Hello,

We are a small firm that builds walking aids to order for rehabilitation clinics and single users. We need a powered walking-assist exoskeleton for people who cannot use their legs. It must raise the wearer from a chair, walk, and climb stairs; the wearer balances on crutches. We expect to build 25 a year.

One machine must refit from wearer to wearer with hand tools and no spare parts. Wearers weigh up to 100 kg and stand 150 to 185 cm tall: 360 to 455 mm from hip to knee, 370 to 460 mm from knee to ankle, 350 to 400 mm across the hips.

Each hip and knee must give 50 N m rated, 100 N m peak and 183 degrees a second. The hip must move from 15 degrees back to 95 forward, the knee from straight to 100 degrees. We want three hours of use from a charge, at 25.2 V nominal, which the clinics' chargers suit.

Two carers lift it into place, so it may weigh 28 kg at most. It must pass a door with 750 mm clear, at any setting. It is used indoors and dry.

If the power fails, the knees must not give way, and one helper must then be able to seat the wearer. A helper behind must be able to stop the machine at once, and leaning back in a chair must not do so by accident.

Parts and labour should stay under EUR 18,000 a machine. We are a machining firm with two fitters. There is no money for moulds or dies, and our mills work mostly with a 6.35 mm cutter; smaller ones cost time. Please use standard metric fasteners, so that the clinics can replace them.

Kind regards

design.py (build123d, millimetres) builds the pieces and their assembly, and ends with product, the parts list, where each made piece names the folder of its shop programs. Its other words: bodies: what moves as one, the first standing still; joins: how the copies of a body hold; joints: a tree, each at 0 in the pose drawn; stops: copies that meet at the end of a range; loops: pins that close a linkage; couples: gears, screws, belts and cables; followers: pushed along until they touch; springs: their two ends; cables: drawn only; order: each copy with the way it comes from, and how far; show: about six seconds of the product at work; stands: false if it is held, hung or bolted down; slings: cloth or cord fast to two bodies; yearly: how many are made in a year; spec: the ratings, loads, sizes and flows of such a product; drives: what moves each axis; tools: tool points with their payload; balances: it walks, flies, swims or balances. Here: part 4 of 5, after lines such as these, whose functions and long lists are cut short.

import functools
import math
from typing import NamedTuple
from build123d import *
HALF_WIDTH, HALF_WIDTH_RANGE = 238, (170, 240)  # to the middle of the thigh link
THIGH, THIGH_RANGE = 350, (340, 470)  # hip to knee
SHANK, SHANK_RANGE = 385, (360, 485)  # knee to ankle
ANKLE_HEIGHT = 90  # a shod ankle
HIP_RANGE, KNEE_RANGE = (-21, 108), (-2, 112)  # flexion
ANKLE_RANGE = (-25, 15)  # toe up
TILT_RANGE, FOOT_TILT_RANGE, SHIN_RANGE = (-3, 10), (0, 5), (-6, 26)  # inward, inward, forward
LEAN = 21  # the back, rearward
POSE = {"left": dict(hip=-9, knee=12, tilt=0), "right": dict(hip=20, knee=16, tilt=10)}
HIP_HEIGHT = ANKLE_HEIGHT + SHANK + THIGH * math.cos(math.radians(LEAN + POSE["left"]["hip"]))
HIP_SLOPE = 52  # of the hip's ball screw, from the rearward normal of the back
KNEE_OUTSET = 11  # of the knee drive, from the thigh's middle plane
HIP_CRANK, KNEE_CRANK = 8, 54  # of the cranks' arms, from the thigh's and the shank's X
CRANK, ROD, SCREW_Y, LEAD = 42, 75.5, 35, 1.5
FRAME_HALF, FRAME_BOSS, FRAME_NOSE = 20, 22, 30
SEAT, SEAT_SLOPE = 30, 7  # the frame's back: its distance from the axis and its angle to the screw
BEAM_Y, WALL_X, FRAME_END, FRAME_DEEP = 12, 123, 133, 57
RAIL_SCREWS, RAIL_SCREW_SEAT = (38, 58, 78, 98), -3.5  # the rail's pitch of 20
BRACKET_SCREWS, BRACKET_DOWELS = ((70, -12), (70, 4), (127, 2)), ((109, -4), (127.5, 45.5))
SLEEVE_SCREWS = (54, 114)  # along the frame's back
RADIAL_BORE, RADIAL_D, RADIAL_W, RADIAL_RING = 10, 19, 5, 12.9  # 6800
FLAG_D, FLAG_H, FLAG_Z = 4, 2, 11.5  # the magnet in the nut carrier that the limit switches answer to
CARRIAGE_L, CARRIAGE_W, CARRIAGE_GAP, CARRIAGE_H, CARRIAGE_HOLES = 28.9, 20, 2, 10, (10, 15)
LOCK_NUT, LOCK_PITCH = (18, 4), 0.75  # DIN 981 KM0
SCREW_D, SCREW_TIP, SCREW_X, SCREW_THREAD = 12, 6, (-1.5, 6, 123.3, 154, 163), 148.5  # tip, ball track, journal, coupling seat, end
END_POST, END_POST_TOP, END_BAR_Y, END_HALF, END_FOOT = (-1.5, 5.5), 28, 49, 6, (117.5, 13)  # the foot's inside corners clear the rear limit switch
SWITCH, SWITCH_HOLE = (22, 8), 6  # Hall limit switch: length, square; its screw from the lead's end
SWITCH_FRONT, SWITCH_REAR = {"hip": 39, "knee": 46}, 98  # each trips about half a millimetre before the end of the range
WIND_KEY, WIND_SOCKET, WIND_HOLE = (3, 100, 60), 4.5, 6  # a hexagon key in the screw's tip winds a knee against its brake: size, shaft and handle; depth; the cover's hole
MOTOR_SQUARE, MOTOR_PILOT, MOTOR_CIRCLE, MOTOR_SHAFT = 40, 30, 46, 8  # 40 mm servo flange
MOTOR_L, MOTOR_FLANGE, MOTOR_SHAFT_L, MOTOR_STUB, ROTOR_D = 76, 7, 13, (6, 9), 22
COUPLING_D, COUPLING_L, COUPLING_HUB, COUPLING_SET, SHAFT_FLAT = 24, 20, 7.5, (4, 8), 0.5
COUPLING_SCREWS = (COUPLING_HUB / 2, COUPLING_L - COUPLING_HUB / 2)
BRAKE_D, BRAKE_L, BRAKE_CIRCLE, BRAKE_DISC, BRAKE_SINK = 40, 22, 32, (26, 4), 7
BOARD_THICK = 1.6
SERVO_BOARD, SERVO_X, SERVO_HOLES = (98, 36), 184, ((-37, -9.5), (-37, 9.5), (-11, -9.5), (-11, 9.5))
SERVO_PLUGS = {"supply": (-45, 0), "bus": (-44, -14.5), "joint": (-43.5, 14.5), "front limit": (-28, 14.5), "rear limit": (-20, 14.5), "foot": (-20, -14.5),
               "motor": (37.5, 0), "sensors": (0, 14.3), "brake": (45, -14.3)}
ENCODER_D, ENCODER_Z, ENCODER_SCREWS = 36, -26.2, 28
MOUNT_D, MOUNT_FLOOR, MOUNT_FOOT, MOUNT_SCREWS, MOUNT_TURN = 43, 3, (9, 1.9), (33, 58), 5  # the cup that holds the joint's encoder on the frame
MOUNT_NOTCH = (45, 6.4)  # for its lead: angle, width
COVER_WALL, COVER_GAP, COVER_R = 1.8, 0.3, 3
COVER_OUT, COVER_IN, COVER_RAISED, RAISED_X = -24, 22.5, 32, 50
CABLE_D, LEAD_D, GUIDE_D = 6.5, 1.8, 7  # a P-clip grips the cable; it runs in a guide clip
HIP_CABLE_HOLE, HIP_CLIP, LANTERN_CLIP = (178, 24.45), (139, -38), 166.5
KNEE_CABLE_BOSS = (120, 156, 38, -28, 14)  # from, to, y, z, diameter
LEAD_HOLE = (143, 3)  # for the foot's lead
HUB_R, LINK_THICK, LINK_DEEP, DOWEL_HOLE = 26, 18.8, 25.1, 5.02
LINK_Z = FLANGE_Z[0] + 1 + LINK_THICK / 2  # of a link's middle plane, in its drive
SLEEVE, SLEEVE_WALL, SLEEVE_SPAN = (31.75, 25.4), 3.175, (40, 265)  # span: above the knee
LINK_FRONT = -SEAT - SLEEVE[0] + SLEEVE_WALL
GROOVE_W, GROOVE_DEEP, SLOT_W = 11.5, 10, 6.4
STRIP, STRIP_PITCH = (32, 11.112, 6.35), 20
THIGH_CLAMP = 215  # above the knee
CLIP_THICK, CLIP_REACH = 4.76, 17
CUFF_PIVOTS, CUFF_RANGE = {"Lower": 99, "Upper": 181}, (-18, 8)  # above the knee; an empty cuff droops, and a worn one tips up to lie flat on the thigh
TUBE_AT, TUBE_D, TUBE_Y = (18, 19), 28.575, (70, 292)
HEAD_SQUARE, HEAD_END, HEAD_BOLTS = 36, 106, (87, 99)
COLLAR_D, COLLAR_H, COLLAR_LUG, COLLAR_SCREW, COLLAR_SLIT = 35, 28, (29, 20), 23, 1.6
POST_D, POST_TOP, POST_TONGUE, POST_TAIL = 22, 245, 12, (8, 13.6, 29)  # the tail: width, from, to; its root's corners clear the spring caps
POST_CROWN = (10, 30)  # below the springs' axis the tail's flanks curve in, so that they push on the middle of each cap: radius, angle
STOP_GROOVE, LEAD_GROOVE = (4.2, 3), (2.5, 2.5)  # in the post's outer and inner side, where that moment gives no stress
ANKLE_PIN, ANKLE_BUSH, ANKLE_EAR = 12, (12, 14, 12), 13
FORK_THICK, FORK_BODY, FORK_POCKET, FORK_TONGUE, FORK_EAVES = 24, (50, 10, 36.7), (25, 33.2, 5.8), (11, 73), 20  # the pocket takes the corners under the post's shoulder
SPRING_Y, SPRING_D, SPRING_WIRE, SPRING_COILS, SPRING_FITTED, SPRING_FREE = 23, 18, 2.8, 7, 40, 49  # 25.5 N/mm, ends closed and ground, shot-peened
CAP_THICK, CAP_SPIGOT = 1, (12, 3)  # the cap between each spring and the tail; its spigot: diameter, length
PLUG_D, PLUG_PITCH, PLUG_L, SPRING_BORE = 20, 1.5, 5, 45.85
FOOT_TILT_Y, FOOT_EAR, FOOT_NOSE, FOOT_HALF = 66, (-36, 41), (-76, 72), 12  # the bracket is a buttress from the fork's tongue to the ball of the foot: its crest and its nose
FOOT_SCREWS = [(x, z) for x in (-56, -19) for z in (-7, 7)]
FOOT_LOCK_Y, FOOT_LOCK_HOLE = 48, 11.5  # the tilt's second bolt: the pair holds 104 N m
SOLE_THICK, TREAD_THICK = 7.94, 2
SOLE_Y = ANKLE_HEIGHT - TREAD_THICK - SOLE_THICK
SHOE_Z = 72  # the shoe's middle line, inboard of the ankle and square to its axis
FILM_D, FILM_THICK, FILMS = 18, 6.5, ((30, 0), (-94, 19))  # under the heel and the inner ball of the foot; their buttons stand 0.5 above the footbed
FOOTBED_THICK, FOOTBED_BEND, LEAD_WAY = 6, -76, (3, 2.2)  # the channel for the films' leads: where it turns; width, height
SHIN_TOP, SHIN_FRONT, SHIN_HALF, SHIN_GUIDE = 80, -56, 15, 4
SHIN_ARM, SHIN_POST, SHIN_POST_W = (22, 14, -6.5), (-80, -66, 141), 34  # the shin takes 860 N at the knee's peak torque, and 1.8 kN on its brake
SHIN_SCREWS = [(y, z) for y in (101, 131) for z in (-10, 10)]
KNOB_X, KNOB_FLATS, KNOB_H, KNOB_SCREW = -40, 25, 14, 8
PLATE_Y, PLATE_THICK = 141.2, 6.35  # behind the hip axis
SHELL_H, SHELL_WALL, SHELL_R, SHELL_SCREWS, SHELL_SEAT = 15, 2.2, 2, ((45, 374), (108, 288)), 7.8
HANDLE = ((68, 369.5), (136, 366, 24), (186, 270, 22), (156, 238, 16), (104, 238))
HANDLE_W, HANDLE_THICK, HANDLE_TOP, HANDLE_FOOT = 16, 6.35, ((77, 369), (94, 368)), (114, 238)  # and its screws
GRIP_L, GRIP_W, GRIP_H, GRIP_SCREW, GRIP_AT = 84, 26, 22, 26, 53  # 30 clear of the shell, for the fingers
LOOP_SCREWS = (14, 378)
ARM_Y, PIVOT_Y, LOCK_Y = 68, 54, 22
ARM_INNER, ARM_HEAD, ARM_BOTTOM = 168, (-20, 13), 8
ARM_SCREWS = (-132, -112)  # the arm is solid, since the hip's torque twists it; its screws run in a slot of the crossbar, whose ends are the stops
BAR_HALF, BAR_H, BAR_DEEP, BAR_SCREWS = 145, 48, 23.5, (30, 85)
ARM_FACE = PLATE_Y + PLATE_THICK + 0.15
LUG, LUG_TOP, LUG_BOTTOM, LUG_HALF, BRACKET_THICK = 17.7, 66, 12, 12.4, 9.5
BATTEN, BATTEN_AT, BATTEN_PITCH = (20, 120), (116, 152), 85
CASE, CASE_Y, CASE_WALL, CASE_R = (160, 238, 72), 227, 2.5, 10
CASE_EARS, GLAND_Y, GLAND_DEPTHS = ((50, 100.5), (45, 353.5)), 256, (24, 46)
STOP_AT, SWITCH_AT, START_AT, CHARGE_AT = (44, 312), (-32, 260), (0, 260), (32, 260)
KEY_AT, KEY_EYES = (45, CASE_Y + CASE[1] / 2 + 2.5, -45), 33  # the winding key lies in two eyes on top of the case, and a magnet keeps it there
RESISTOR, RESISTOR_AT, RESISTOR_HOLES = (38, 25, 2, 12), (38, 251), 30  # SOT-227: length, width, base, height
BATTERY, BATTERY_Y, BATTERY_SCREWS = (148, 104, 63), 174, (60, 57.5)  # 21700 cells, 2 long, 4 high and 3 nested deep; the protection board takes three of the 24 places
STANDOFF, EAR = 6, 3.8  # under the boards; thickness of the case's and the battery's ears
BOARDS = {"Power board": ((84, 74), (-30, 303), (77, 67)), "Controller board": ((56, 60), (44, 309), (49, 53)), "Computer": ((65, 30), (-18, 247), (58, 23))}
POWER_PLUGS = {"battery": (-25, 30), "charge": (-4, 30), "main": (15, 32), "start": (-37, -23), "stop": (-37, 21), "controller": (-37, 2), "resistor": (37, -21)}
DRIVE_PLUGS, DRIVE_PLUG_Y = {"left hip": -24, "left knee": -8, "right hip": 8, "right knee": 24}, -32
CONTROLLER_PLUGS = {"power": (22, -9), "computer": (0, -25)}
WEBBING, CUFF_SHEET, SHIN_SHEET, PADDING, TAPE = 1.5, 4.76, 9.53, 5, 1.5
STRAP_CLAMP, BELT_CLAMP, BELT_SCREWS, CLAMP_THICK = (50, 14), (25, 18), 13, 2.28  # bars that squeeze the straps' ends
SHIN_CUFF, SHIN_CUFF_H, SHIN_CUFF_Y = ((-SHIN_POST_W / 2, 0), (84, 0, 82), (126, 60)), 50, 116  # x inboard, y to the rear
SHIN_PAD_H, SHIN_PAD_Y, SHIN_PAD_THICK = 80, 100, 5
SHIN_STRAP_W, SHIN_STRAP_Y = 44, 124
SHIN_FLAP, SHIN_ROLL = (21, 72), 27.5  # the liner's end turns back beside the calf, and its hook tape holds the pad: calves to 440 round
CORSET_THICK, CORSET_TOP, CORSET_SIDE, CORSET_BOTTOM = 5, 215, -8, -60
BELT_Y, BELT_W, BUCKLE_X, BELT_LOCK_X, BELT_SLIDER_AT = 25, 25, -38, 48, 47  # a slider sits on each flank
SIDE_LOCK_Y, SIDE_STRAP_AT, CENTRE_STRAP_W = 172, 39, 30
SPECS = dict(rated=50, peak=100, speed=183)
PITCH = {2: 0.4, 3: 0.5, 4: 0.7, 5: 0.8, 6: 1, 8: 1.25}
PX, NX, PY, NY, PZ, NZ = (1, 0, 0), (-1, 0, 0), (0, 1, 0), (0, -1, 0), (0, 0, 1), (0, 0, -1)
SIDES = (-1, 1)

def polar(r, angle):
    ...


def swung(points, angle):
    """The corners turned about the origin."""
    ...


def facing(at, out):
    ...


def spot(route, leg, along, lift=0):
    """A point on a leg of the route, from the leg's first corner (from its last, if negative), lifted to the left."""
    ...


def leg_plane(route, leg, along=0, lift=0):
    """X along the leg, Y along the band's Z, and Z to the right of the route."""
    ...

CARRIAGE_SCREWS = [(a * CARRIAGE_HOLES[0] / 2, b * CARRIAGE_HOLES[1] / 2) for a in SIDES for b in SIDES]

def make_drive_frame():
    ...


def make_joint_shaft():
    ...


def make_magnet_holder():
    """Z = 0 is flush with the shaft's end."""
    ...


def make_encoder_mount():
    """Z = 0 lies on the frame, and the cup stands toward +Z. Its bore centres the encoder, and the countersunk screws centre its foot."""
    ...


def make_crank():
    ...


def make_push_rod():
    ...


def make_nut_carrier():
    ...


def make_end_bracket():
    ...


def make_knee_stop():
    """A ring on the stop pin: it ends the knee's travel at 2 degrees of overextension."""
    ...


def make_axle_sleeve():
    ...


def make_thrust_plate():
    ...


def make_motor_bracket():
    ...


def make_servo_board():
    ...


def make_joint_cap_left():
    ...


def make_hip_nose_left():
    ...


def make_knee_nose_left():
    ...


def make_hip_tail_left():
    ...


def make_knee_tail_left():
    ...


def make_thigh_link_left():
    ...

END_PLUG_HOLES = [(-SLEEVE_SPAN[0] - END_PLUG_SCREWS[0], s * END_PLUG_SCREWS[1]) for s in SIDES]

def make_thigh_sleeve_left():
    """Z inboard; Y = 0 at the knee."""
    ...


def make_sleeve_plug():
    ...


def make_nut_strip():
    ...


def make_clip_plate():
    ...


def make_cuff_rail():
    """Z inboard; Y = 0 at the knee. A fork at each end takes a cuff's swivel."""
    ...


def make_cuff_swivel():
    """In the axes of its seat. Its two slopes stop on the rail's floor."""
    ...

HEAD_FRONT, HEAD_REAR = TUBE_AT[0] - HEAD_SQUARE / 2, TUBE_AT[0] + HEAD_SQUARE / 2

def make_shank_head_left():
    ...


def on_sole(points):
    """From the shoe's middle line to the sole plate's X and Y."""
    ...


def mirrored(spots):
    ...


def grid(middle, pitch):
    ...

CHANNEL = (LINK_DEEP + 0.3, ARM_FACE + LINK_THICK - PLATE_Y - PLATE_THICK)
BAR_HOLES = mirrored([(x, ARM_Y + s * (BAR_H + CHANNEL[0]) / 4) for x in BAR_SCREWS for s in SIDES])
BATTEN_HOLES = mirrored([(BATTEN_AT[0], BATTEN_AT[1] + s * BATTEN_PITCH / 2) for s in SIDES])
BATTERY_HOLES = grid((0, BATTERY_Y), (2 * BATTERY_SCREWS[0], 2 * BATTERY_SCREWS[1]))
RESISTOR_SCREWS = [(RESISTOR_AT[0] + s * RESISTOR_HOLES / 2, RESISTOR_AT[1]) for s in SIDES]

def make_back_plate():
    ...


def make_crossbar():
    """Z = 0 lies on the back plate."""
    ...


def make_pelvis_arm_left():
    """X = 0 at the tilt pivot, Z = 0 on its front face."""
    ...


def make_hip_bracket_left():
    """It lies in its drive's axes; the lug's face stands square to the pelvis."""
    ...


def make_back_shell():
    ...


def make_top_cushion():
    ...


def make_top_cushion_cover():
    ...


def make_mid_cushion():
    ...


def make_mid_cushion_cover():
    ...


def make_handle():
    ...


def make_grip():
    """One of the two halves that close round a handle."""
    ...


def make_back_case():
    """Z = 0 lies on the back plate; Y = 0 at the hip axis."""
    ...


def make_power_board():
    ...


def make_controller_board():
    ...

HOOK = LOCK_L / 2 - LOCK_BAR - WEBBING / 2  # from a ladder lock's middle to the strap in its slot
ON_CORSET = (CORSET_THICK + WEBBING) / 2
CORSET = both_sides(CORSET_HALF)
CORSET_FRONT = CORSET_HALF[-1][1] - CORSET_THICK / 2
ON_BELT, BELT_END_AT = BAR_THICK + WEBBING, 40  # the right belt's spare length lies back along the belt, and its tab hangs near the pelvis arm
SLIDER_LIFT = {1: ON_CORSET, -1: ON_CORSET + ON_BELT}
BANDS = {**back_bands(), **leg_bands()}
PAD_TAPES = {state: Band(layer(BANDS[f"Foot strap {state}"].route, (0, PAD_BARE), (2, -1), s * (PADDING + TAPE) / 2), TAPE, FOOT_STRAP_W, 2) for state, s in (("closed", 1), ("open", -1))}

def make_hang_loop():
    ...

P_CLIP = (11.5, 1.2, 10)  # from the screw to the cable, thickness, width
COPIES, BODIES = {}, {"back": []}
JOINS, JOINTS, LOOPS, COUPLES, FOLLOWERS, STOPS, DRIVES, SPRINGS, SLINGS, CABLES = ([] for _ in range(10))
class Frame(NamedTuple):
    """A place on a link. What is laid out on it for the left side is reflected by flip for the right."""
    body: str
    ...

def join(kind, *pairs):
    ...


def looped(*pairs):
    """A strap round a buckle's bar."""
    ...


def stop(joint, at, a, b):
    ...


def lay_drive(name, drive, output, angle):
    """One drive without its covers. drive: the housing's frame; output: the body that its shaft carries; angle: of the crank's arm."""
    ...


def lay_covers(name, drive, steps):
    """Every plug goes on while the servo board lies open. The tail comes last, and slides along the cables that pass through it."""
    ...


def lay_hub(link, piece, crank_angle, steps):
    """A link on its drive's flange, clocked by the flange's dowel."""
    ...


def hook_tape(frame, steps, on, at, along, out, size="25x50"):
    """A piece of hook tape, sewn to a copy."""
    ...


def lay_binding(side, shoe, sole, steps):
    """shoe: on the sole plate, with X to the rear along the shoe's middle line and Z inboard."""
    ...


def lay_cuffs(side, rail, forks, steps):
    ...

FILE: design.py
def lay_shank(side, shank, steps):
    lay_hub(shank, f"Shank head {side}", KNEE_CRANK, steps)
    tube_x, tube_z = TUBE_AT
    shin = shank.on(Pos(0, 0, tube_z))
    tube = shin.fit(steps, "Shank tube", Plane(origin=(tube_x, TUBE_Y[0], 0), x_dir=PX, z_dir=PY), PY, across="Y")
    bracket = shin.fit(steps, "Shin bracket", way=NX)
    shin.screws(steps, "Cap screw M5x45", PX, *((HEAD_REAR, y, 0) for y in HEAD_BOLTS))

    # The shin cuff slides fore and aft under the teal knob
    arm, inner = shin.of(f"{side} shin cuff"), []
    slider = arm.fit(inner, "Shin arm")
    cuff = arm.on(Plane(origin=(SHIN_POST[0] - SHIN_SHEET / 2, SHIN_CUFF_Y, 0), x_dir=PZ, z_dir=PY))
    shell = cuff.fit(inner, "Shin shell", way=NY)
    arm.screws(inner, "Button screw M6x20", NX, *((SHIN_POST[0] - SHIN_SHEET, y, z) for y, z in SHIN_SCREWS))
    liner = cuff.fit(inner, "Shin liner", way=NZ)
    hook_tape(cuff, inner, liner, (SHIN_FLAP[0] + PADDING / 2, SHIN_FLAP[1] - 23, -2), PZ, PX)
    join("sew", (cuff.fit(inner, "Shin pad", Pos(0, 0, SHIN_PAD_Y - SHIN_CUFF_Y), NZ, 100), liner))  # it goes round the calf to the tape; its spare length is rolled up inside
    join("glue", (liner, shell), (cuff.fit(inner, "Shin strap", Pos(0, 0, SHIN_STRAP_Y - SHIN_CUFF_Y), PZ), shell))
    arm.group(steps, arm.body, inner, NX, 100)
    top = SHIN_TOP - SHIN_ARM[1]
    knob = shin.fit(steps, "Shin knob", Plane(origin=(KNOB_X, top, 0), x_dir=PX, z_dir=NY), NX, across="Y")
    shin.screws(steps, "Button screw M8x35", NY, (KNOB_X, top - KNOB_H + 3, 0), travel=40)  # locked in the knob, and turns with it
    shin.joint(arm.body, "slide", arm.body, (KNOB_X, SHIN_TOP, 0), NX, SHIN_RANGE, holds_by=[knob, slider])

    # The collar is the same on both legs, so its screws come from the same side on both
    collar = Frame(shin.body, shin.located(Plane(origin=(tube_x, TUBE_Y[1], 0), x_dir=PX, z_dir=NY), "Y"))
    clamp = collar.fit(steps, "Shank collar", way=NZ)
    join("clamp", (clamp, tube))

    post = shin.on(Pos(tube_x, SHANK, 0), f"{side} post")
    ankle, foot, inner = post.of(f"{side} ankle"), post.of(f"{side} foot"), []
    leg = post.fit(inner, "Shank post", across="X")
    join("press", (post.fit(inner, "Ankle bush", facing((0, 0, -ANKLE_BUSH[2] / 2), PZ), PZ, across="Y"), leg))
    fork = ankle.fit(inner, "Ankle fork", way=PY)
    join("press", (ankle.fit(inner, "Dowel 12x24", facing((0, 0, -FORK_THICK / 2), PZ), NZ, across="Y"), fork))
    for s, name, angle in zip(SIDES, ("front", "rear"), ANKLE_RANGE):
        plunger, face = ankle.of(f"{side} {name} spring cap"), POST_TAIL[0] / 2
        ends = (s * (face + CAP_THICK), SPRING_Y, 0), (s * (FORK_BODY[0] - PLUG_L), SPRING_Y, 0)
        cap, = plunger.screws(inner, "Spring cap", (s, 0, 0), (s * face, SPRING_Y, 0))
        spring, = plunger.screws(inner, "Ankle spring", (s, 0, 0), ends[0])
        ankle.screws(inner, "Spring plug", (s, 0, 0), (s * FORK_BODY[0], SPRING_Y, 0))
        # Each cap rests on its seat in the fork until the post's tail lifts it off, so it takes 5.3 N m to move the foot
        # either way, and 0.24 more for each degree. Caps and bores are greased
        lift = POST_CROWN[0] + swung([(face - POST_CROWN[0], SPRING_Y)], -abs(angle))[0][0]
        ankle.joint(plunger.body, "slide", plunger.body, ends[0], (s, 0, 0), (face, lift), face)
        FOLLOWERS.append({"joint": plunger.body, "between": [cap, leg], "toward": -1})
        SPRINGS.append({"copy": spring, "from": [plunger.body, plunger.point(*ends[0])], "to": [ankle.body, ankle.point(*ends[1])]})
    post.group(steps, f"{side} ankle", inner, PY, 170)
    collar.screws(steps, "Set screw M4x10", (0, -shank.hand, 0), (0, -shank.hand * (POST_D / 2 - STOP_GROOVE[1] + 10.5), -COLLAR_H / 4))
    collar.screws(steps, "Cap screw M5x20", PY, *((-COLLAR_SCREW, COLLAR_LUG[1] / 2, s * COLLAR_H / 4) for s in SIDES))
    shin.joint(f"{side} shank length", "slide", post.body, (tube_x, TUBE_Y[1], 0), PY, SHANK_RANGE, SHANK, holds_by=[clamp, leg])
    post.joint(f"{side} ankle", "hinge", ankle.body, (0, 0, 0), PZ, ANKLE_RANGE)
    for end in ANKLE_RANGE:
        stop(f"{side} ankle", end, fork, leg)

    inner = []
    flat = lambda y: Plane(origin=(0, y, 0), x_dir=PX, z_dir=NY)
    sole = foot.fit(inner, f"Sole plate {side}", flat(SOLE_Y + SOLE_THICK / 2))
    join("glue", (foot.fit(inner, "Tread", flat(ANKLE_HEIGHT - TREAD_THICK / 2), PY), sole))
    block = foot.fit(inner, f"Foot bracket {side}", way=NY)
    foot.screws(inner, "Sunk screw M5x16", PY, *((x, SOLE_Y + SOLE_THICK, z) for x, z in FOOT_SCREWS))
    lay_binding(side, foot.on(Pos(0, SOLE_Y, SHOE_Z)), sole, inner)
    foot.group(steps, f"{side} foot", inner, PY, 170)
    foot.screws(steps, "Cap screw M8x35", PX, (FORK_TONGUE[0], FOOT_TILT_Y, 0), travel=60)
    foot.washered(steps, "Cap screw M8x35", PX, (FORK_TONGUE[0], FOOT_LOCK_Y, 0), travel=60)
    ankle.joint(f"{side} foot tilt", "hinge", foot.body, (0, FOOT_TILT_Y, 0), NX, FOOT_TILT_RANGE, holds_by=[fork, block])
    return post, foot


def lay_leg(side, back, steps):
    """back: X to the rear, Y down and Z inboard from the middle of the hip axis."""
    pose = POSE[side]
    arm = back.on(Pos(0, 0, -HALF_WIDTH), f"{side} arm")
    flat = Frame(arm.body, BACK * Pos(arm.hand * HALF_WIDTH, 0, PLATE_Y - ARM_FACE), (arm.hand, 1, 1))
    beam = flat.fit(steps, f"Pelvis arm {side}", way=PX, travel=100, across="X")
    flat.washered(steps, "Button screw M6x16", NZ, *((x, ARM_Y, CHANNEL[1] - BAR_DEEP - LINK_THICK) for x in ARM_SCREWS))
    back.joint(f"{side} hip width", "slide", arm.body, (ARM_FACE + LINK_THICK / 2, -ARM_Y, -HALF_WIDTH - sum(ARM_SCREWS) / 2), NZ, HALF_WIDTH_RANGE, HALF_WIDTH, holds_by=["Crossbar-1", beam])

    pelvis = arm.on(Pos(0, -PIVOT_Y, 0) * Rot(pose["tilt"], 0, 0) * Pos(0, PIVOT_Y, 0), f"{side} hip housing")
    hip = pelvis.on(Pos(0, 0, -LINK_Z) * Rot(0, 0, -HIP_SLOPE))
    thigh = pelvis.on(Rot(0, 0, pose["hip"]), f"{side} thigh")
    inner = lay_drive(f"{side} hip", hip, thigh.body, HIP_SLOPE + HIP_CRANK + pose["hip"])
    bracket = hip.fit(inner, f"Hip bracket {side}", way=PZ)
    hip.screws(inner, "Cap screw M6x12", PZ, *((x, y, FRAME_HALF + BRACKET_THICK - 6.2) for x, y in BRACKET_SCREWS))
    hip.fit(inner, "P-clip", Plane(origin=(LANTERN_CLIP, SCREW_Y, MOTOR_SQUARE / 2), x_dir=PX, z_dir=PZ), PZ, across="Y")
    hip.washered(inner, "Button screw M4x8", PZ, (LANTERN_CLIP, SCREW_Y, MOTOR_SQUARE / 2 + 2 * P_CLIP[1]))
    lay_covers(f"{side} hip", hip, inner)
    clip = (*swung([HIP_CLIP], HIP_SLOPE)[0], FRAME_HALF)
    hip.fit(inner, "Guide clip", Plane(origin=clip, x_dir=NY, z_dir=NZ), NZ, across="Y")
    hip.screws(inner, "Button screw M4x8", NZ, (*clip[:2], FRAME_HALF - 2 * P_CLIP[1]))
    pelvis.group(steps, pelvis.body, inner, NX, 100)
    pelvis.washered(steps, "Cap screw M8x35", PX, *((ARM_FACE + LINK_THICK, -y, 0) for y in (PIVOT_Y, LOCK_Y)))
    arm.joint(f"{side} hip tilt", "hinge", pelvis.body, (ARM_FACE, -PIVOT_Y, 0), PX, TILT_RANGE, pose["tilt"], holds_by=[bracket, beam])
    pelvis.joint(f"{side} hip", "hinge", thigh.body, (0, 0, -LINK_Z), PZ, HIP_RANGE, pose["hip"])
    link = lay_hub(thigh, f"Thigh link {side}", HIP_CRANK, steps)

    # The knee's housing slides on the thigh link by its sleeve
    lower = thigh.on(Pos(0, THIGH, 0), f"{side} knee housing")
    knee = lower.on(Pos(0, 0, -KNEE_OUTSET) * Rot(0, 0, -90 - SEAT_SLOPE))
    shank = lower.on(Pos(0, 0, LINK_Z - KNEE_OUTSET) * Rot(0, 0, -pose["knee"]), f"{side} shank")
    inner = lay_drive(f"{side} knee", knee, shank.body, 90 + SEAT_SLOPE + KNEE_CRANK - pose["knee"])
    lay_covers(f"{side} knee", knee, inner)
    rail, front = lower.on(Pos(-SEAT - SLEEVE[0] / 2, 0, 0)), -SLEEVE[0] / 2
    aside = []
    sleeve = rail.fit(aside, f"Thigh sleeve {side}")
    rail.fit(aside, "Sleeve plug", way=PY)
    rail.screws(aside, "Button screw M3x8", NX, *((front, y, z) for y, z in END_PLUG_HOLES))
    rail.group(inner, f"{side} sleeve", aside, NX)
    rail.screws(inner, "Button screw M6x12", NX, *((-front - SLEEVE_WALL, -up, 0) for up in SLEEVE_SCREWS))
    forks = rail.fit(inner, "Cuff rail", way=PZ, across="X")
    rail.screws(inner, "Sunk screw M5x10", NZ, *((0, -up, SLEEVE[1] / 2 - SLEEVE_WALL) for up in CUFF_PIVOTS.values()))
    discs = rail.screws(inner, "Cover disc", NX, *((front, -up, 0) for up in SLEEVE_SCREWS))
    discs += rail.screws(inner, "Cover disc", NZ, *((0, -up, -SLEEVE[1] / 2) for up in CUFF_PIVOTS.values()))
    join("glue", *((disc, sleeve) for disc in discs))
    seat = LINK_FRONT + LINK_DEEP - GROOVE_DEEP
    strip = lower.fit(steps, "Nut strip", Plane(origin=(seat + STRIP[2] / 2, -THIGH_CLAMP, 0), x_dir=PY, z_dir=PX), PX, across="Y")
    lower.group(steps, lower.body, inner, PY, 200)
    plate = Plane(origin=(front, -THIGH_CLAMP, 0), x_dir=PY, z_dir=NX)
    rail.fit(steps, "Clip plate", plate, NX, across="X")
    rail.screws(steps, "Button screw M6x30", NX, *((front - CLIP_THICK, s * STRIP_PITCH / 2 - THIGH_CLAMP, 0) for s in SIDES))
    rail.fit(steps, "P-clip", Plane(origin=(front - CLIP_THICK, -THIGH_CLAMP, -CLIP_REACH), x_dir=NZ, z_dir=NX), NX, across="Y")
    rail.washered(steps, "Button screw M4x8", NX, (front - CLIP_THICK - 2 * P_CLIP[1], -THIGH_CLAMP, -CLIP_REACH))
    thigh.joint(f"{side} thigh length", "slide", lower.body, (LINK_FRONT + LINK_DEEP / 2, THIGH - THIGH_CLAMP, 0), PY, THIGH_RANGE, THIGH, holds_by=[strip, link])
    lower.joint(f"{side} knee", "hinge", shank.body, (0, 0, -KNEE_OUTSET), NZ, KNEE_RANGE, pose["knee"])
    post, foot = lay_shank(side, shank, steps)
    lay_cuffs(side, rail, forks, steps)
    return dict(back=back, arm=arm, hip=hip, thigh=thigh, rail=rail, knee=knee, shank=shank, post=post, foot=foot, beam=beam)

def lay_back(back, steps):
    back.fit(steps, "Back plate")
    rear, away = -PLATE_THICK, lambda x, y, z: Plane(origin=(x, y, z), x_dir=NX, z_dir=NZ)
    back.fit(steps, "Crossbar", Pos(0, ARM_Y, rear), NZ)
    back.screws(steps, "Button screw M5x14", PZ, *((x, y, 0) for x, y in BAR_HOLES))
    back.fit(steps, "Battery", away(0, BATTERY_Y, rear), NZ)
    back.washered(steps, "Button screw M4x10", NZ, *((x, y, rear - EAR) for x, y in BATTERY_HOLES))
    back.fit(steps, "Brake resistor", away(*RESISTOR_AT, rear), NZ)  # the back plate takes its heat
    back.screws(steps, "Button screw M4x8", NZ, *((x, y, rear - RESISTOR[2]) for x, y in RESISTOR_SCREWS))
    for name, (_, middle, pitch) in BOARDS.items():
        back.screws(steps, "Spacer M3x6", NZ, *((x, y, rear) for x, y in grid(middle, pitch)))
        back.fit(steps, name, away(*middle, rear - STANDOFF), NZ)
        back.screws(steps, "Button screw M3x12", NZ, *((x, y, rear - STANDOFF - BOARD_THICK) for x, y in grid(middle, pitch)))

    inner, face = [], rear - CASE[2]
    case = back.fit(inner, "Back case", Pos(0, 0, rear))
    for s in SIDES:
        back.screws(inner, "Cable gland", (s, 0, 0), *((s * CASE[0] / 2, GLAND_Y, rear - z) for z in GLAND_DEPTHS))
        back.screws(inner, "Gland nut", (-s, 0, 0), *((s * (CASE[0] / 2 - CASE_WALL), GLAND_Y, rear - z) for z in GLAND_DEPTHS), travel=20)
    back.step(inner, [back.put(piece, away(*STOP_AT, face)) for piece in ("Stop button", "Stop button head")], NZ)
    back.screws(inner, "Stop button nut", PZ, (*STOP_AT, face + CASE_WALL))
    join("snap", (back.fit(inner, "Main switch", away(*SWITCH_AT, face), NZ), case))
    back.fit(inner, "Start button", away(*START_AT, face), NZ)
    back.screws(inner, "Start button nut", PZ, (*START_AT, face + CASE_WALL))
    back.fit(inner, "Charge socket", away(*CHARGE_AT, face), PZ)
    back.screws(inner, "Socket nut", NZ, (*CHARGE_AT, face))
    hung = Vector(KEY_AT) + Vector(0, 0, rear)
    magnet, = back.screws(inner, "Key magnet", PY, (0, hung.Y - WIND_KEY[0] / 2 - FLAG_H, hung.Z))
    join("glue", (magnet, case))
    back.group(steps, "back case", inner, NZ, 90)
    back.washered(steps, "Button screw M4x10", NZ, *((x, y, rear - EAR) for x, y in mirrored(CASE_EARS)))
    join("magnet", (back.fit(steps, "Winding key", Pos(hung), PX, 110), magnet))

    back.fit(steps, "Hang loop", Plane(origin=(0, 0, rear), x_dir=NZ, z_dir=PX), NZ)
    back.washered(steps, "Button screw M4x10", NZ, *((x, y, rear - 2 * WEBBING) for x, y in mirrored([LOOP_SCREWS])))
    for s in SIDES:
        handle, inner = back._replace(flip=(s, 1, 1)).on(Pos(0, 0, rear - HANDLE_THICK / 2)), []
        handle.fit(inner, "Handle")
        along = leg_plane(HANDLE, 1, GRIP_AT)
        for z in SIDES:
            handle.fit(inner, "Grip", Plane(origin=along.origin, x_dir=along.x_dir * z, z_dir=(0, 0, z)), (0, 0, z), across="Y")
            handle.screws(inner, "Button screw M4x10", (0, 0, z), (*spot(HANDLE, 1, GRIP_AT + z * GRIP_SCREW), z * (HANDLE_THICK / 2 + 4)))
        handle.group(steps, f"handle {(s + 3) // 2}", inner, NZ)
        handle.screws(steps, "Button screw M5x12", PZ, *((x, y, HANDLE_THICK / 2 + PLATE_THICK) for x, y in HANDLE_TOP))
        handle.screws(steps, "Button screw M5x12", NZ, (*HANDLE_FOOT, -HANDLE_THICK / 2))
    back.fit(steps, "Back shell", way=PZ)
    back.screws(steps, "Button screw M5x14", PZ, *((x, y, SHELL_SEAT) for x, y in mirrored(SHELL_SCREWS)))
    for name in ("Top cushion", "Mid cushion"):
        core = back.fit(steps, name, way=PZ)
        join("glue", (core, "Back plate-1"), (back.fit(steps, f"{name} cover", way=PZ), core))


def lay_corset(torso, back, legs, steps):
    """torso: X to the left, Y to the rear, Z up."""
    inner = []
    wings = {-1: torso.fit(inner, "Inner wing")}
    tapes = {s: torso._replace(flip=(s, 1, 1)).fit(inner, "Hook tape 50x200", Pos(0, 0, (CORSET_TOP + CORSET_SIDE) / 2), PZ, 300) for s in SIDES}
    wings[1] = corset = torso.fit(inner, "Outer wing", way=PZ, travel=300)
    join("sew", *((tapes[s], wings[-s]) for s in SIDES))  # each at its wing's free end, facing the other wing's velour
    front = lambda x, lift=0.0: Plane(origin=(x, CORSET_FRONT - lift, BELT_Y), x_dir=PX, z_dir=NY)
    hem, flap = (torso.fit(inner, piece, way=NY) for piece in ("Corset hem", "Flap"))
    centre = torso.fit(inner, "Centre strap", Plane(origin=(0, CORSET_FRONT - WEBBING / 2, 0), x_dir=PZ, z_dir=PX), NY)
    join("sew", (hem, corset), (flap, corset), (centre, corset), (torso.fit(inner, "Flap binding", way=NY), flap))
    for s in SIDES:
        side = torso._replace(flip=(s, 1, 1))
        face = leg_plane(CORSET, 2, SIDE_STRAP_AT, ON_CORSET)
        at, out, across = face.origin + Vector(0, 0, SIDE_LOCK_Y), -face.z_dir, face.x_dir
        lock = side.fit(inner, "Ladder lock 25", Plane(origin=at + out * (WEBBING / 2), x_dir=PZ, z_dir=out), tuple(out), across="Y")
        for piece, up in (("Upper side strap", 1), ("Lower side strap", -1)):
            strap = side.fit(inner, piece, Plane(origin=at + Vector(0, 0, up * HOOK), x_dir=(0, 0, -up), z_dir=Vector(0, 0, -up).cross(-out)), "threaded")
            join("sew", (strap, corset))
            looped((strap, lock))
    torso.group(steps, "corset", inner, NY, 150)
    for s in SIDES:
        back.fit(steps, "Batten", Pos(s * BATTEN_AT[0], BATTEN_AT[1], CORSET_THICK), NY, 250)
    back.screws(steps, "Button screw M4x16", NZ, *((x, y, -PLATE_THICK) for x, y in BATTEN_HOLES))

    socket, plug = (torso.put(piece, front(BUCKLE_X)) for piece in ("Buckle socket", "Buckle plug"))
    torso.step(steps, [socket, plug], NY)
    lock = torso.fit(steps, "Ladder lock 25", front(BELT_LOCK_X, WEBBING), NY)
    middle = torso.fit(steps, "Belt middle", Pos(0, 0, BELT_Y), "threaded")
    looped((middle, plug), (middle, lock))
    for (name, leg), holder in zip(legs.items(), (lock, socket)):
        side = torso._replace(flip=(leg["arm"].hand, 1, 1))
        face = leg_plane(CORSET, 2, BELT_SLIDER_AT, SLIDER_LIFT[leg["arm"].hand] + WEBBING / 2)
        slider = side.fit(steps, "Ladder lock 25", Plane(origin=face.origin + Vector(0, 0, BELT_Y), x_dir=face.x_dir, z_dir=-face.z_dir), tuple(-face.z_dir), across="Y")
        belt = side.fit(steps, f"Belt {name}", Pos(0, 0, BELT_Y), "threaded")
        looped((belt, holder), (belt, slider))
        x, seat = ARM_FACE + LINK_THICK / 2, WEBBING - ARM_HEAD[0]
        leg["arm"].fit(steps, "Belt clamp", Plane(origin=(x, -BELT_Y, seat), x_dir=PY, z_dir=PZ), PZ, 30, across="Y")
        leg["arm"].screws(steps, "Button screw M4x10", PZ, *((x, s * BELT_SCREWS / 2 - BELT_Y, seat + CLAMP_THICK) for s in SIDES), travel=30)
        SLINGS.append([belt, "back", leg["arm"].body])
    face = leg_plane(BANDS["Belt right"].route, 1, BELT_END_AT, ON_BELT + WEBBING)  # the tab that the right belt is pulled tight by
    tab = Plane(origin=face.origin + Vector(0, 0, BELT_Y + BELT_W / 2), x_dir=NZ, z_dir=-face.x_dir)
    join("sew", (torso._replace(flip=(-1, 1, 1)).fit(steps, "Belt end", tab, tuple(-face.z_dir), 30), belt))


TORSO = Pos(0, 0, HIP_HEIGHT) * Rot(-LEAN, 0, 0)
BACK = TORSO * Location(Plane(origin=(0, PLATE_Y, 0), x_dir=PX, z_dir=NY))
SIDE = TORSO * Location(Plane(origin=(0, 0, 0), x_dir=PY, z_dir=NX))
ORDER = []
lay_back(Frame("back", BACK), ORDER)
LEGS = {side: lay_leg(side, Frame("back", SIDE, (1, 1, hand)), ORDER) for side, hand in (("left", 1), ("right", -1))}
lay_corset(Frame("back", TORSO), Frame("back", BACK), LEGS, ORDER)


# ================================================================ Electrics
# Rails:
#   Battery 25.2 V (29.4 V full), 60 A peak -> 40 A fuse on the power board; the controller keeps the four drives' sum under it, from their shunts.
#   Logic rail 25.2 V, 1 A: through the main switch's transistor and a 3 A fuse, not cut by the stop button -> 5 V 2 A converter (computer, controller) and each servo board's 3.3 V.
#   Run relay: the start button pulls it in and it holds itself, through the stop button's first NC contact and the controller's watchdog line.
#     Once it has dropped, releasing the stop button starts nothing. The controller reads it and the motor rail, finds a shorted switch before each start,
#     and drops the watchdog line on a stop from the wearer's crutch buttons, or when their wireless link is lost.
#   Motor rail 25.2 V, 10 A rated and 16 A peak a drive: a high-side switch with a soft start, which the run relay holds on -> a 15 A fuse for each drive.
#     Over 30.8 V a chopper puts what braking motors feed back into the 4.7 ohm resistor on the back plate (200 W); it needs no other supply.
#   Brake rail 12 V +-2 %, 1.3 A: from the logic rail through the run relay and the stop button's second NC contact to a 2 A converter of its own (15 to 32 V in),
#     so the coils cancel their magnets at any state of charge. It has no tie to the motor rail, so a motor that is driven backward cannot hold a brake open.
#     The hips have no brakes and stay free. With no power at all a helper takes the winding key from the case, puts it through the hole under a knee
#     into the ball screw's tip, and slips the brake with 1.2 N m, 20 N on each end of the handle: 39 turns bend the knee from standing to sitting, and it stays held all the way.
#   Charge socket, 29.4 V 6 A (two hours) -> 10 A fuse -> battery.
# Users:
#   Hip and knee motors (200 W, 11 A rated, 25 A a phase for a second): three half bridges, each with its shunt, on the servo board beside each, by the motor lead.
#     Each servo board has its own 6.5 mm cable from the power board: motor rail, ground, logic rail, brake rail, CAN pair.
#   Hall sensors, motor encoder and the winding's thermistor, by which the servo derates: servo board, by the sensor lead. Joint encoder: servo board, by its lead along the frame.
#   Two limit switches a drive: servo board inputs, by their leads. Knee brakes (0.67 A): between the brake rail and a low-side switch on the servo board.
#   Heel and forefoot force films: the knee's servo board, by the foot lead through the shank, which has a small plug at each end.
#     The hips have the same board; their brake and foot plugs stay empty.
#   Each kind of lead has its own size of JST SH plug on the servo board: brake 2 ways, limit switches 3, foot 4, bus 5, joint encoder 6, motor sensors 8.
#   Stop button, start button, main switch and resistor: power board, by their leads. Trunk inertial sensor and sounder: on the controller board,
#     which is on the CAN bus through the power board and talks to the computer by its serial lead.
def cable(d, *stretches_of_way):
    """Each stretch is a frame followed by its (point, direction) pairs."""
    through = [[frame.body, frame.point(*at), frame.way(way)] for frame, *stations in stretches_of_way for at, way in stations]
    CABLES.append({"d": d, "finish": "black rubber", "through": through})


def servo_plug(drive, name, high=3.5):
    """The board is the same in both legs, so it isn't reflected."""
    along, across = SERVO_PLUGS[name]
    return SERVO_X + along, BEAM_Y - BOARD_THICK - high, drive.hand * across


def back_plug(board, at, high):
    x, y = BOARDS[board][1]
    return x - at[0], y + at[1], -PLATE_THICK - STANDOFF - BOARD_THICK - high


def wire_drive(drive, knee):
    gap, motor_side = (COVER_OUT + COVER_WALL - FRAME_HALF) / 2, SCREW_Y - MOTOR_SQUARE / 2
    notch = MOUNT_TURN - MOUNT_NOTCH[0]
    out = (*polar(1, notch), 0)
    cable(4, (drive, ((249, motor_side, 0), (-1, -0.9, 0)), ((SERVO_X + SERVO_BOARD[0] / 2 + 3, *servo_plug(drive, "motor")[1:]), NX)))
    cable(LEAD_D, (drive, ((246, motor_side, 9 * drive.hand), (-1, -0.8, 0.5 * drive.hand)), ((226, 4.2, 14 * drive.hand), NX), ((196, 4.2, 14.3 * drive.hand), NX), (servo_plug(drive, "sensors"), (-1, 0.4, 0))))
    if knee:
        cable(LEAD_D, (drive, ((262, SCREW_Y - BRAKE_D / 2, 0), (-1, -0.5, 0)), ((250, 12, -8 * drive.hand), (-1, -0.1, 0)), (servo_plug(drive, "brake"), NX)))
    cable(LEAD_D, (drive, ((*polar(11, notch), ENCODER_Z + 2), out), ((*polar(22, notch), ENCODER_Z + 2.6), out), ((30, -19, gap), PX), ((60, -18, gap), PX), ((126, -6, gap), PX),
                   ((135, -6, -8), PZ), (servo_plug(drive, "joint"), PY)))
    for x, y, plug in ((SWITCH_FRONT["knee" if knee else "hip"] + 4, 55, "front limit"), (SWITCH_REAR - 5, 53, "rear limit")):
        cable(LEAD_D, (drive, ((x, y, -END_HALF - SWITCH[1]), (1, 0, -0.9)), ((x + 22, y, gap), PX), ((124, y, gap), PX), ((y + 88, 36, gap - 0.6), NY),
                       ((y + 88, 16, gap - 0.6), NY), ((y + 94, -2, -10), (0.6, -0.3, 0.6)), (servo_plug(drive, plug), PY)))


def wire_leg(back, name, leg):
    hand, rear = leg["arm"].hand, -PLATE_THICK
    side = back._replace(flip=(hand, 1, 1))
    hip, knee, rail = leg["hip"], leg["knee"], leg["rail"]
    wire_drive(hip, False)
    wire_drive(knee, True)

    def from_case(depth, joint, *onward):
        z = rear - depth
        return ((back, (back_plug("Power board", (DRIVE_PLUGS[f"{name} {joint}"], DRIVE_PLUG_Y), 10), (0.8 * hand, -0.7, -0.6))),
                (side, ((CASE[0] / 2 - 9, GLAND_Y, z), PX), ((CASE[0] / 2 + 23, GLAND_Y, z), PX), ((130, GLAND_Y - 28, z), NY), *(((x, y, z), way) for x, y, way in onward)))

    hole_x, hole_z = HIP_CABLE_HOLE
    cable(CABLE_D, *from_case(GLAND_DEPTHS[0], "hip", (130, 150, NY)),
          (side, ((138, 90, rear - 36), (0.4, -1, -0.2))),
          (hip, ((hole_x - 6, 104, 52), (0.1, -0.5, -1)), ((hole_x, 66, hole_z), NY), ((hole_x, 26, hole_z), NY), ((hole_x - 12, 0, 14), (-0.8, -0.3, -0.5)), (servo_plug(hip, "supply", 11), (-1, 0.5, 0))))
    clip_x, clip_y = swung([HIP_CLIP], HIP_SLOPE)[0]
    held = (clip_y - P_CLIP[0], FRAME_HALF - GUIDE_D / 2 - P_CLIP[1])
    front, out = -SLEEVE[0] / 2 - CLIP_THICK - CABLE_D / 2 - P_CLIP[1], -CLIP_REACH - P_CLIP[0]
    start, end, boss_y, boss_z, _ = KNEE_CABLE_BOSS
    # The loop behind the back plate is drawn out through the guide clip when the thigh is set longer
    cable(CABLE_D, *from_case(GLAND_DEPTHS[1], "knee", (92, 175, NY), (92, 66, NY), (114, 44, PX), (136, 60, (1, 1, 0)), (165, 74, PX)),
          (hip, ((198, 104, 44), (0.1, -0.6, -1)), ((168, *held), NX), ((clip_x + 6, *held), NX), ((clip_x - 6, *held), NX), ((52, 71, -10), (-1, -0.05, -0.4)), ((-14, 66, -20), (-1, -0.3, 0))),
          (rail, ((front, -THIGH_CLAMP - 6, out), PY), ((front, -THIGH_CLAMP + 6, out), PY), ((front + 2, -140, out - 6), (0.12, 1, -0.1)), ((26, -88, -41), (1, 0.1, 0))),
          (knee, ((start - 4, boss_y, boss_z - 0.8), (1, 0, 0.08)), ((end + 4, boss_y, boss_z + 2.4), (1, 0, 0.05)), ((end + 26, 16, boss_z + 3), NY), ((end + 14, -1, -13), (-0.8, -0.2, 0.6)), (servo_plug(knee, "supply", 11), (-1, 0.5, 0))))

    tube_x, tube_z = TUBE_AT
    groove, sole = POST_D / 2 - LEAD_GROOVE[1] / 2, SOLE_Y - LEAD_D / 2 - 0.1
    (heel_x, heel_z), (toe_x, toe_z) = on_sole(FILMS)
    turns = (polar(6.5, 90 * k) for k in range(1, 18))  # coiled in the tube, for the shank's setting
    coil = [((tube_x + x, 106 + 1.9 * k, tube_z + z), (-z, 1.7, x)) for k, (x, z) in enumerate(turns)]
    cable(LEAD_D, (knee, (servo_plug(knee, "foot"), NY), ((LEAD_HOLE[0] + 4, LEAD_HOLE[1], 10), (-0.4, 0, 1)), ((LEAD_HOLE[0], LEAD_HOLE[1], 21), (-0.6, 0, 1)), ((128, -4, 24.2), (-1, -0.2, 0)), ((62, -4, 24.2), NX), ((26, -2, 46), (-1, 0, 0.4))),
          (leg["shank"], ((8, 8, 19), (0.4, 1, 0)), ((tube_x, 34, tube_z), PY), ((tube_x, 68, tube_z), PY), ((tube_x, 84, tube_z + 5), PY), ((tube_x, 101, tube_z + 5), PY), *coil),
          (leg["post"], ((0, -POST_TOP - 2, groove), PY), ((0, -56, groove), PY), ((0, -34, 14.5), (0, 1, 0.2)), ((4, -10, 16), (0.4, 1, 0))),
          (leg["foot"], ((heel_x - 8, FOOT_TILT_Y - 8, 18), (0.4, 1, 0.1)), ((heel_x, sole, 32), PZ), ((heel_x, sole, heel_z - 8), PZ)))
    cable(LEAD_D, (leg["foot"], ((heel_x - 8, sole, heel_z), NX), ((FOOTBED_BEND + 5, sole, heel_z), NX), ((toe_x + 5.5, sole, toe_z - 5.8), (-1, 0, 1))))


def wire_back(back):
    z = lambda depth: -PLATE_THICK - depth
    top = BATTERY_Y + BATTERY[1] / 2
    power = lambda plug, high, aside=(0, 0): back_plug("Power board", [a + b for a, b in zip(POWER_PLUGS[plug], aside)], high)
    controller = lambda plug: back_plug("Controller board", CONTROLLER_PLUGS[plug], 7)
    for s in SIDES:  # two leads each
        cable(4.4, (back, ((4 * s, top, z(36)), PY), ((4 * s - 2, 280, z(40)), (-0.1, 1, 0)), (power("battery", 10, (-3.6 * s, 0)), (0, 0.4, 1))))
        cable(2.5, (back, ((CHARGE_AT[0] + 3 * s, CHARGE_AT[1], z(CASE[2] - CASE_WALL - 7)), PZ), ((14 + 3 * s, 290, z(44)), (-0.6, 1, 0)), (power("charge", 10, (-2.5 * s, 0)), (-0.3, 0.3, 1))))
        cable(LEAD_D, (back, ((SWITCH_AT[0] + 3 * s, SWITCH_AT[1], z(CASE[2] - 17)), (0, 0.6, 1)), ((2 * s - 40, 300, z(38)), PY), (power("main", 6, (-s, 0)), PZ)))
        cable(LEAD_D, (back, ((START_AT[0] + 2 * s, START_AT[1], z(CASE[2] - 16)), (0, 0.6, 1)), ((2 * s + 4, 272, z(38)), (0.2, 0.6, 1)), (power("start", 6, (0, -s)), PZ)))
        cable(2.5, (back, ((RESISTOR_AT[0] + 5 * s, RESISTOR_AT[1], z(RESISTOR[3])), NZ), ((-10, 266 + 2 * s, z(56)), NX), (power("resistor", 10, (0, 2.5 * s)), (-0.4, 0.2, 1))))
        cable(3, (back, ((STOP_AT[0], STOP_AT[1] + 3 * s, z(CASE[2] - 34)), (-1, 0, 0.4)), ((20, 320 + 2 * s, z(32)), NX), (power("stop", 6, (0, 2 * s)), PZ)))  # a pair for each contact
    cable(3, (back, (power("controller", 7), (0.4, 0, -1)), ((14, 302, z(26)), PX), (controller("power"), (0.4, 0, 1))))  # 5 V and CAN
    cable(3, (back, (controller("computer"), (-0.2, -0.6, -1)), ((24, 268, z(24)), (-1, -0.6, 0)), ((0, 258.5, z(15.6)), (-0.6, 0, 1))))  # 5 V and serial


wire_back(Frame("back", BACK))
for NAME, LEG in LEGS.items():
    wire_leg(Frame("back", BACK), NAME, LEG)


# ================================================================ Product
ANODISED, CARBON, CLOTH, STRAP = "#1d1f23 anodised aluminium", "#2b2f36 plastic", "#26272a fabric", "#2f2f2f fabric"
ALLOY, PLATE, STEEL, STAINLESS = "aluminium 7075-T6", "aluminium 6061-T6", "alloy steel 42CrMo4", "stainless steel 304"


def made(material, finish, *names, **more):
    return {name: {"folder": name.lower().replace(" ", "_"), "material": material, "finish": finish, **more} for name in names}


def handed(*names):
    return [f"{name} {side}" for name in names for side in POSE]


def bought(name, material, finish, grams, *threads, **more):
    return {"bought": name, "material": material, "finish": finish, "grams": grams, **({"threads": list(threads)} if threads else {}), **more}


def thread(d, start, end, pitch=None, male=False):
    return {"male": male, "d": d, "pitch": pitch or PITCH[d], "from": list(start), "to": list(end)}


# Twice the peak thrust at rest; at the 0.75 kN of walking it lasts a million strides
BALL_SCREW = "ball screw and long nut 12 x 1.5, nine circuits, thread 117 long, ends and flange machined to order, hexagon socket 3 in the tip, 3.2 kN dynamic, 9 kN static"
GUIDE = "profile rail and carriage miniature 9, 108 long, tapped from below, 1.86 kN"  # it takes 1.4 kN of side force at most, with no pitch
MOTOR = "brushless servo motor 24 V 200 W, 40 mm flange, 0.45 N m rated, 1 N m peak, 6000 rpm at most, shaft cut to 13 with a flat, with Hall sensors, encoder and thermistor"
BRAKE = "permanent-magnet holding brake 1.2 N m, closed without power, for a 40 mm servo motor, 12 V 8 W, bore 6, 40 x 22"
JOINT_BEARING = "full-complement flanged ball bearing F6805 V-2RS 25 x 37 x 7, 4.6 kN static"
THRUST = "thrust ball bearing 51100, 10 x 24 x 9, 10 kN dynamic, 14 kN static"  # 2.8 times the brake's 5 kN at rest; 200 million turns at the rated 1.7 kN
STOP_BUTTON, SIDE_BUCKLE = "latching mushroom stop switch for a 16 mm hole, 2 NC, 24 V 3 A", "side-release buckle 25 mm, acetal, black"
FASTENERS = {"Cap": "ISO4762", "Button": "ISO7380", "Sunk": "ISO10642", "Set": "ISO4026"}

PIECES = {
    **made(ALLOY, ANODISED, "Drive frame", "End bracket", "Thrust plate", "Motor bracket", "Cuff rail", "Shank collar", "Shank post", "Shin bracket", "Shin arm", "Ankle fork", "Crossbar", "Clip plate", "Encoder mount",
           "Shin shell", "Cuff swivel", *handed("Thigh link", "Shank head", "Foot bracket", "Sole plate", "Pelvis arm", "Hip bracket")),
    **made(ALLOY, "#2fb5a6 anodised aluminium", "Shin knob"),
    **made(PLATE, ANODISED, "Back plate", "Handle", "Batten", "Shank tube", "Magnet holder", "Strap clamp", "Belt clamp", "Upper cuff shell", "Lower cuff shell", *handed("Thigh sleeve")),
    **made(STEEL, "blackened steel", "Joint shaft", "Crank", "Nut carrier", "Axle sleeve", "Knee stop", "Push rod", "Spring cap"),  # from bar that is sold tempered to 30 HRC
    **made(STAINLESS, "stainless steel", "Nut strip"),
    **made("spring steel", "spring steel", "Ankle spring"),
    **made("PA12", "#22262d plastic", *handed("Joint cap", "Hip nose", "Knee nose", "Footbed"), "Back case", "Grip", "Sleeve plug"),
    **made("PA12", CARBON, *handed("Hip tail", "Knee tail")),
    **made("PA12", "#45484d plastic", "Back shell"),
    **made("FR4", "green", "Servo board", "Power board", "Controller board"),
    **made("rubber", "black rubber", "Tread"),
    **made("foam", "dark grey foam", "Top cushion", "Mid cushion"),
    **made("fabric", CLOTH, "Top cushion cover", "Mid cushion cover", *(name for name, band in BANDS.items() if band.thick > WEBBING and "shell" not in name)),
    **made("fabric", STRAP, *(name for name, band in BANDS.items() if band.thick == WEBBING), flexible=True),
    **made("fabric", "#27333a fabric", "Flap"),
    **{name: {"bought": f"{FASTENERS[name.split()[0]]} {name.split()[-1]}"} for name in COPIES if name.split()[0] in FASTENERS and "screw" in name},
    "Washer M4": {"bought": "ISO7089 M4"}, "Washer M6": {"bought": "ISO7089 M6"},
    "Washer M8": bought("hardened flat washer 8.4 x 16 x 2.5, 45 HRC", "hardened steel, 45 HRC", "blackened steel", 2.9),
    "Dowel 5x12": {"bought": "ISO2338 5x12"}, "Dowel 12x24": {"bought": "ISO2338 12x24"},
    "Lock nut": bought("slotted shaft nut DIN 981 KM0, M10 x 0.75, 18 x 4, with a locking patch", "steel", "zinc steel", 5, thread(RADIAL_BORE, (0, 0, 0), (0, 0, LOCK_NUT[1]), LOCK_PITCH)),
    "Stop pin": bought("hardened dowel pin 8 m6 x 40, steel, ISO 8734", "hardened steel, 60 HRC", "ground steel", 15.8),
    "Cuff pin": bought("hardened dowel pin 6 m6 x 28, steel, ISO 8734", "hardened steel, 60 HRC", "ground steel", 6.2),
    "Gland nut": {"bought": "ISO4035 M12x1.5"},
    "Encoder magnet": {"bought": "MAGNET 6x2.5"}, "Limit magnet": {"bought": "MAGNET 4x2"},  # the encoder's is magnetised across
    "Key magnet": {"bought": "MAGNET 4x2"}, "Winding key": bought("T-handle hexagon key 3 x 100, all steel, handle 60", "tool steel", "blackened steel", 13.5),
    "Screw bearing outer": {"bought": "BEARING 6800"}, "Screw bearing inner": {"bought": "BEARING 6800"},
    "Cable gland": {"bought": "GLAND M12", "finish": "black plastic"}, "Main switch": {"bought": "SWITCH rocker"},
    "Joint bearing outer": bought(JOINT_BEARING, "bearing steel", "ground steel", 17), "Joint bearing inner": bought(JOINT_BEARING, "bearing steel", "ground steel", 8),
    "Thrust housing washer": bought(THRUST, "bearing steel", "ground steel", 12), "Thrust shaft washer": bought(THRUST, "bearing steel", "ground steel", 8),
    "Circlip": bought("shaft circlip DIN 471 25 x 1.2, groove 23.9 x 1.3", "spring steel", "blackened steel", 1.9, flexible=True),
    "Rod circlip": bought("shaft circlip DIN 471 8 x 0.8, groove 7.6 x 0.9", "spring steel", "blackened steel", 0.16, flexible=True),
    "Key": bought("parallel key DIN6885 A 8 x 7 x 25, steel C45", "steel C45", "steel", 10),
    "Rod bush": bought("wrapped composite bush 8 x 10 x 3", "steel with PTFE lining", "bronze", 0.6),
    "End bush": bought("wrapped composite bush 6 x 8 x 6", "steel with PTFE lining", "bronze", 0.9),
    "Ankle bush": bought("wrapped composite bush 12 x 14 x 12", "steel with PTFE lining", "bronze", 3.6),
    "Rail": bought(GUIDE, "bearing steel", "ground steel", 41, *(thread(3, (x, 0, 0), (x, 5.5, 0)) for x in RAIL_SCREWS)),
    "Carriage": bought(GUIDE, "bearing steel", "ground steel", 16, *(thread(3, (x, CARRIAGE_H, z), (x, CARRIAGE_H - 3.5, z)) for x, z in CARRIAGE_SCREWS)),
    "Ball screw": bought(BALL_SCREW, "bearing steel", "ground steel", 122, thread(RADIAL_BORE, (0, 0, SCREW_X[3]), (0, 0, SCREW_THREAD), LOCK_PITCH, male=True)),
    "Ball nut": bought(BALL_SCREW, "bearing steel", "ground steel", 66),
    "Coupling": bought("backlash-free jaw coupling 24 x 20, bores 6 and 8, clamp hubs with a set screw each, 5 N m; its jaws still drive if the spider fails", "aluminium 7075-T6", "aluminium", 21,
                       *(thread(COUPLING_SET[0], (0, COUPLING_D / 2, z), (0, 4, z)) for z in COUPLING_SCREWS)),
    "Motor stator": bought(MOTOR, "steel and copper", "black paint", 470, *(thread(3, (s * BRAKE_CIRCLE / 2, 0, MOTOR_L), (s * BRAKE_CIRCLE / 2, 0, MOTOR_L - 7)) for s in SIDES)),
    "Motor rotor": bought(MOTOR, "steel", "ground steel", 160),
    "Brake body": bought(BRAKE, "mild steel S235", "zinc steel", 165), "Brake disc": bought(BRAKE, "steel with linings", "black linings", 15),
    "Joint encoder": bought("absolute magnetic encoder module 14 bit, 3.3 V, PWM output, 36 round", "FR4", "green", 3),
    "Limit switch": bought("Hall proximity switch 8 x 8 x 22, 10 to 30 V, NPN, 15 mT", "pbt", "grey plastic", 4),
    "Force film": bought("force-sensing film 18 mm with a rubber button, 1 kN", "PET", "black plastic", 2),
    "Spring plug": bought("slotless screw plug M20 x 1.5 x 5, hexagon socket 10, with a locking patch", "steel", "blackened steel", 10, thread(PLUG_D, (0, 0, 0), (0, 0, -PLUG_L), PLUG_PITCH, male=True)),
    "Cover disc": bought("self-adhesive cover disc 18 x 0.4, black", "pvc", "black plastic", 0.15),
    "P-clip": bought("nylon P-clip 6.4 mm, 10 wide, M4, black", "pa6", "black plastic", 0.7), "Guide clip": bought("nylon P-clip 7 mm, 10 wide, M4, black", "pa6", "black plastic", 0.7),
    "Spacer M3x6": bought("aluminium round spacer M3 x 6, plain, outside 6", "aluminium 6061-T6", "aluminium", 0.3),
    "Ladder lock 25": bought("ladder lock 25 mm, acetal, black", "pom", "black plastic", 3), "Ladder lock 50": bought("ladder lock 50 mm, acetal, black", "pom", "black plastic", 6),
    "Buckle socket": bought(SIDE_BUCKLE, "pom", "black plastic", 3.2), "Buckle plug": bought(SIDE_BUCKLE, "pom", "black plastic", 2.8),
    "Battery": bought("lithium-ion pack 25.2 V 12 Ah, 7S3P of 21700 cells, 60 A, with protection board and thermistor", "ABS case", "blue plastic", 1750),
    "Strap ring": bought("rectangular strap loop 50 mm, acetal, black", "pom", "black plastic", 4),
    "Hook tape 25x50": bought("sew-on hook tape 25 wide, 50 long, black", "nylon fabric", STRAP, 0.4), "Hook tape 50x200": bought("sew-on hook tape 50 wide, 200 long, black", "nylon fabric", STRAP, 3.2),
    "Hook tape 25x110": bought("sew-on tape with hooks and loops on one face, 25 wide, 110 long, black", "nylon fabric", STRAP, 0.9),
    **{f"Pad hook tape {state}": bought("sew-on tape with hooks and loops on one face, 50 wide, 95 long, black", "nylon fabric", STRAP, 1.5) for state in PAD_TAPES},
    "Brake resistor": bought("thick-film power resistor 4.7 ohm 200 W on a heat sink, SOT-227", "ceramic and epoxy", "black plastic", 26),
    "Start button": bought("momentary push button for a 12 mm hole, 1 NO, 24 V 2 A", "pa6", "green plastic", 4, thread(12, (0, 0, -9), (0, 0, 0), 0.75, male=True)),
    "Start button nut": bought("thin nut M12 x 0.75, 14 across flats", "brass", "nickel", 1, thread(12, (0, 0, 0), (0, 0, 2.5), 0.75)),
    "Computer": bought("single-board computer 65 x 30, 5 V 3 W, with wireless link", "FR4", "green", 12),
    "Stop button": bought(STOP_BUTTON, "pa6", "black plastic", 10, thread(16, (0, 0, -12), (0, 0, 0), 1, male=True)), "Stop button head": bought(STOP_BUTTON, "pa6", "red plastic", 6),
    "Stop button nut": bought("ring nut M16 x 1", "pa6", "grey plastic", 1.5, thread(16, (0, 0, 0), (0, 0, 4), 1)),
    "Charge socket": bought("circular panel socket GX16, 2 female contacts, 7 A", "zinc", "nickel", 9, thread(16, (0, 0, 9), (0, 0, -CASE_WALL), 1, male=True)),
    "Socket nut": bought("thin nut M16 x 1, 19 across flats", "brass", "nickel", 2, thread(16, (0, 0, 0), (0, 0, 3), 1)),
}


def stride(left_hip, left_knee, right_hip, right_knee, seconds=0.6):
    angles = {"left": (left_hip, left_knee), "right": (right_hip, right_knee)}
    return {"move": {f"{side} {joint}": angle - POSE[side][joint] for side, pair in angles.items() for joint, angle in zip(("hip", "knee"), pair)}, "seconds": seconds}


# What a leg lifts of a wearer of 100 kg: the thigh, and the shank with the foot.
# Held out straight and level it asks 72 N m of the hip, which is above rated and so only for seconds.
TOOLS = [{"on": f"{piece}-{k}", "at": leg[link].point(*at), "payload_kg": kg} for k, leg in enumerate(LEGS.values(), 1)
         for piece, link, at, kg in (("Upper cuff shell", "thigh", (0, 0.43 * THIGH, 70), 10), ("Shin shell", "shank", (0, 0.6 * SHANK, 80), 6))]

product = {
    "name": "Lower-limb walking assist exoskeleton",
    "yearly": 25,
    "balances": True,  # it walks, but the wearer keeps its balance, on crutches
    "stands": False,  # it is worn, or held by its handles
    "pieces": PIECES,
    "bodies": BODIES,
    "joins": JOINS,
    "joints": JOINTS,
    "stops": STOPS,
    "loops": LOOPS,
    "couples": COUPLES,
    "followers": FOLLOWERS,
    "drives": DRIVES,
    "tools": TOOLS,
    "springs": SPRINGS,
    "slings": SLINGS,
    "cables": CABLES,
    "order": ORDER,
    "show": [stride(22, 58, -9, 10), stride(16, 10, -8, 40), stride(-9, 10, 22, 58), stride(-8, 40, 16, 10), stride(62, 85, -9, 10, 0.9), stride(-9, 10, 62, 85, 0.9),
             stride(72, 92, 72, 92, 1), stride(-10, 10, 19, 16, 1)],
    "spec": {"grams": 23000, "volts": 25.2, "run_hours": 3, "loads": [{"joint": f"left {joint}", "newton_metres": SPECS["peak"]} for joint in ("hip", "knee")]},
}


def copies(name, piece):
    return [place * piece for place in COPIES[name]]


if __name__ == "__main__":
    assembly = Compound(children=[
        *copies("Back plate", make_back_plate()),  # Back plate
        *copies("Crossbar", make_crossbar()),  # Crossbar
        *copies("Power board", make_power_board()),  # Power board

        *copies("Controller board", make_controller_board()),  # Controller board
        *copies("Back case", make_back_case()),  # Back case
        *copies("Hang loop", make_hang_loop()),  # Hang loop
        *copies("Handle", make_handle()),  # Handle
        *copies("Grip", make_grip()),  # Grip
        *copies("Back shell", make_back_shell()),  # Back shell
        *copies("Top cushion", make_top_cushion()),  # Top cushion
        *copies("Top cushion cover", make_top_cushion_cover()),  # Top cushion cover
        *copies("Mid cushion", make_mid_cushion()),  # Mid cushion
        *copies("Mid cushion cover", make_mid_cushion_cover()),  # Mid cushion cover
        *copies("Pelvis arm left", make_pelvis_arm_left()),  # Pelvis arm left
        *copies("Nut strip", make_nut_strip()),  # Nut strip
        *copies("Drive frame", make_drive_frame()),  # Drive frame
        *copies("Nut carrier", make_nut_carrier()),  # Nut carrier
        *copies("End bracket", make_end_bracket()),  # End bracket
        *copies("Axle sleeve", make_axle_sleeve()),  # Axle sleeve
        *copies("Thrust plate", make_thrust_plate()),  # Thrust plate
        *copies("Motor bracket", make_motor_bracket()),  # Motor bracket
        *copies("Crank", make_crank()),  # Crank
        *copies("Joint shaft", make_joint_shaft()),  # Joint shaft
        *copies("Push rod", make_push_rod()),  # Push rod
        *copies("Servo board", make_servo_board()),  # Servo board
        *copies("Hip bracket left", make_hip_bracket_left()),  # Hip bracket left
        *copies("Hip tail left", make_hip_tail_left()),  # Hip tail left
        *copies("Hip nose left", make_hip_nose_left()),  # Hip nose left
        *copies("Joint cap left", make_joint_cap_left()),  # Joint cap left
        *copies("Thigh link left", make_thigh_link_left()),  # Thigh link left
        *copies("Knee stop", make_knee_stop()),  # Knee stop
        *copies("Magnet holder", make_magnet_holder()),  # Magnet holder
        *copies("Encoder mount", make_encoder_mount()),  # Encoder mount
        *copies("Sleeve plug", make_sleeve_plug()),  # Sleeve plug
        *copies("Knee tail left", make_knee_tail_left()),  # Knee tail left
        *copies("Knee nose left", make_knee_nose_left()),  # Knee nose left
        *copies("Thigh sleeve left", make_thigh_sleeve_left()),  # Thigh sleeve left
        *copies("Cuff rail", make_cuff_rail()),  # Cuff rail
        *copies("Cuff swivel", make_cuff_swivel()),  # Cuff swivel
        *copies("Clip plate", make_clip_plate()),  # Clip plate
        *copies("Shank head left", make_shank_head_left()),  # Shank head left
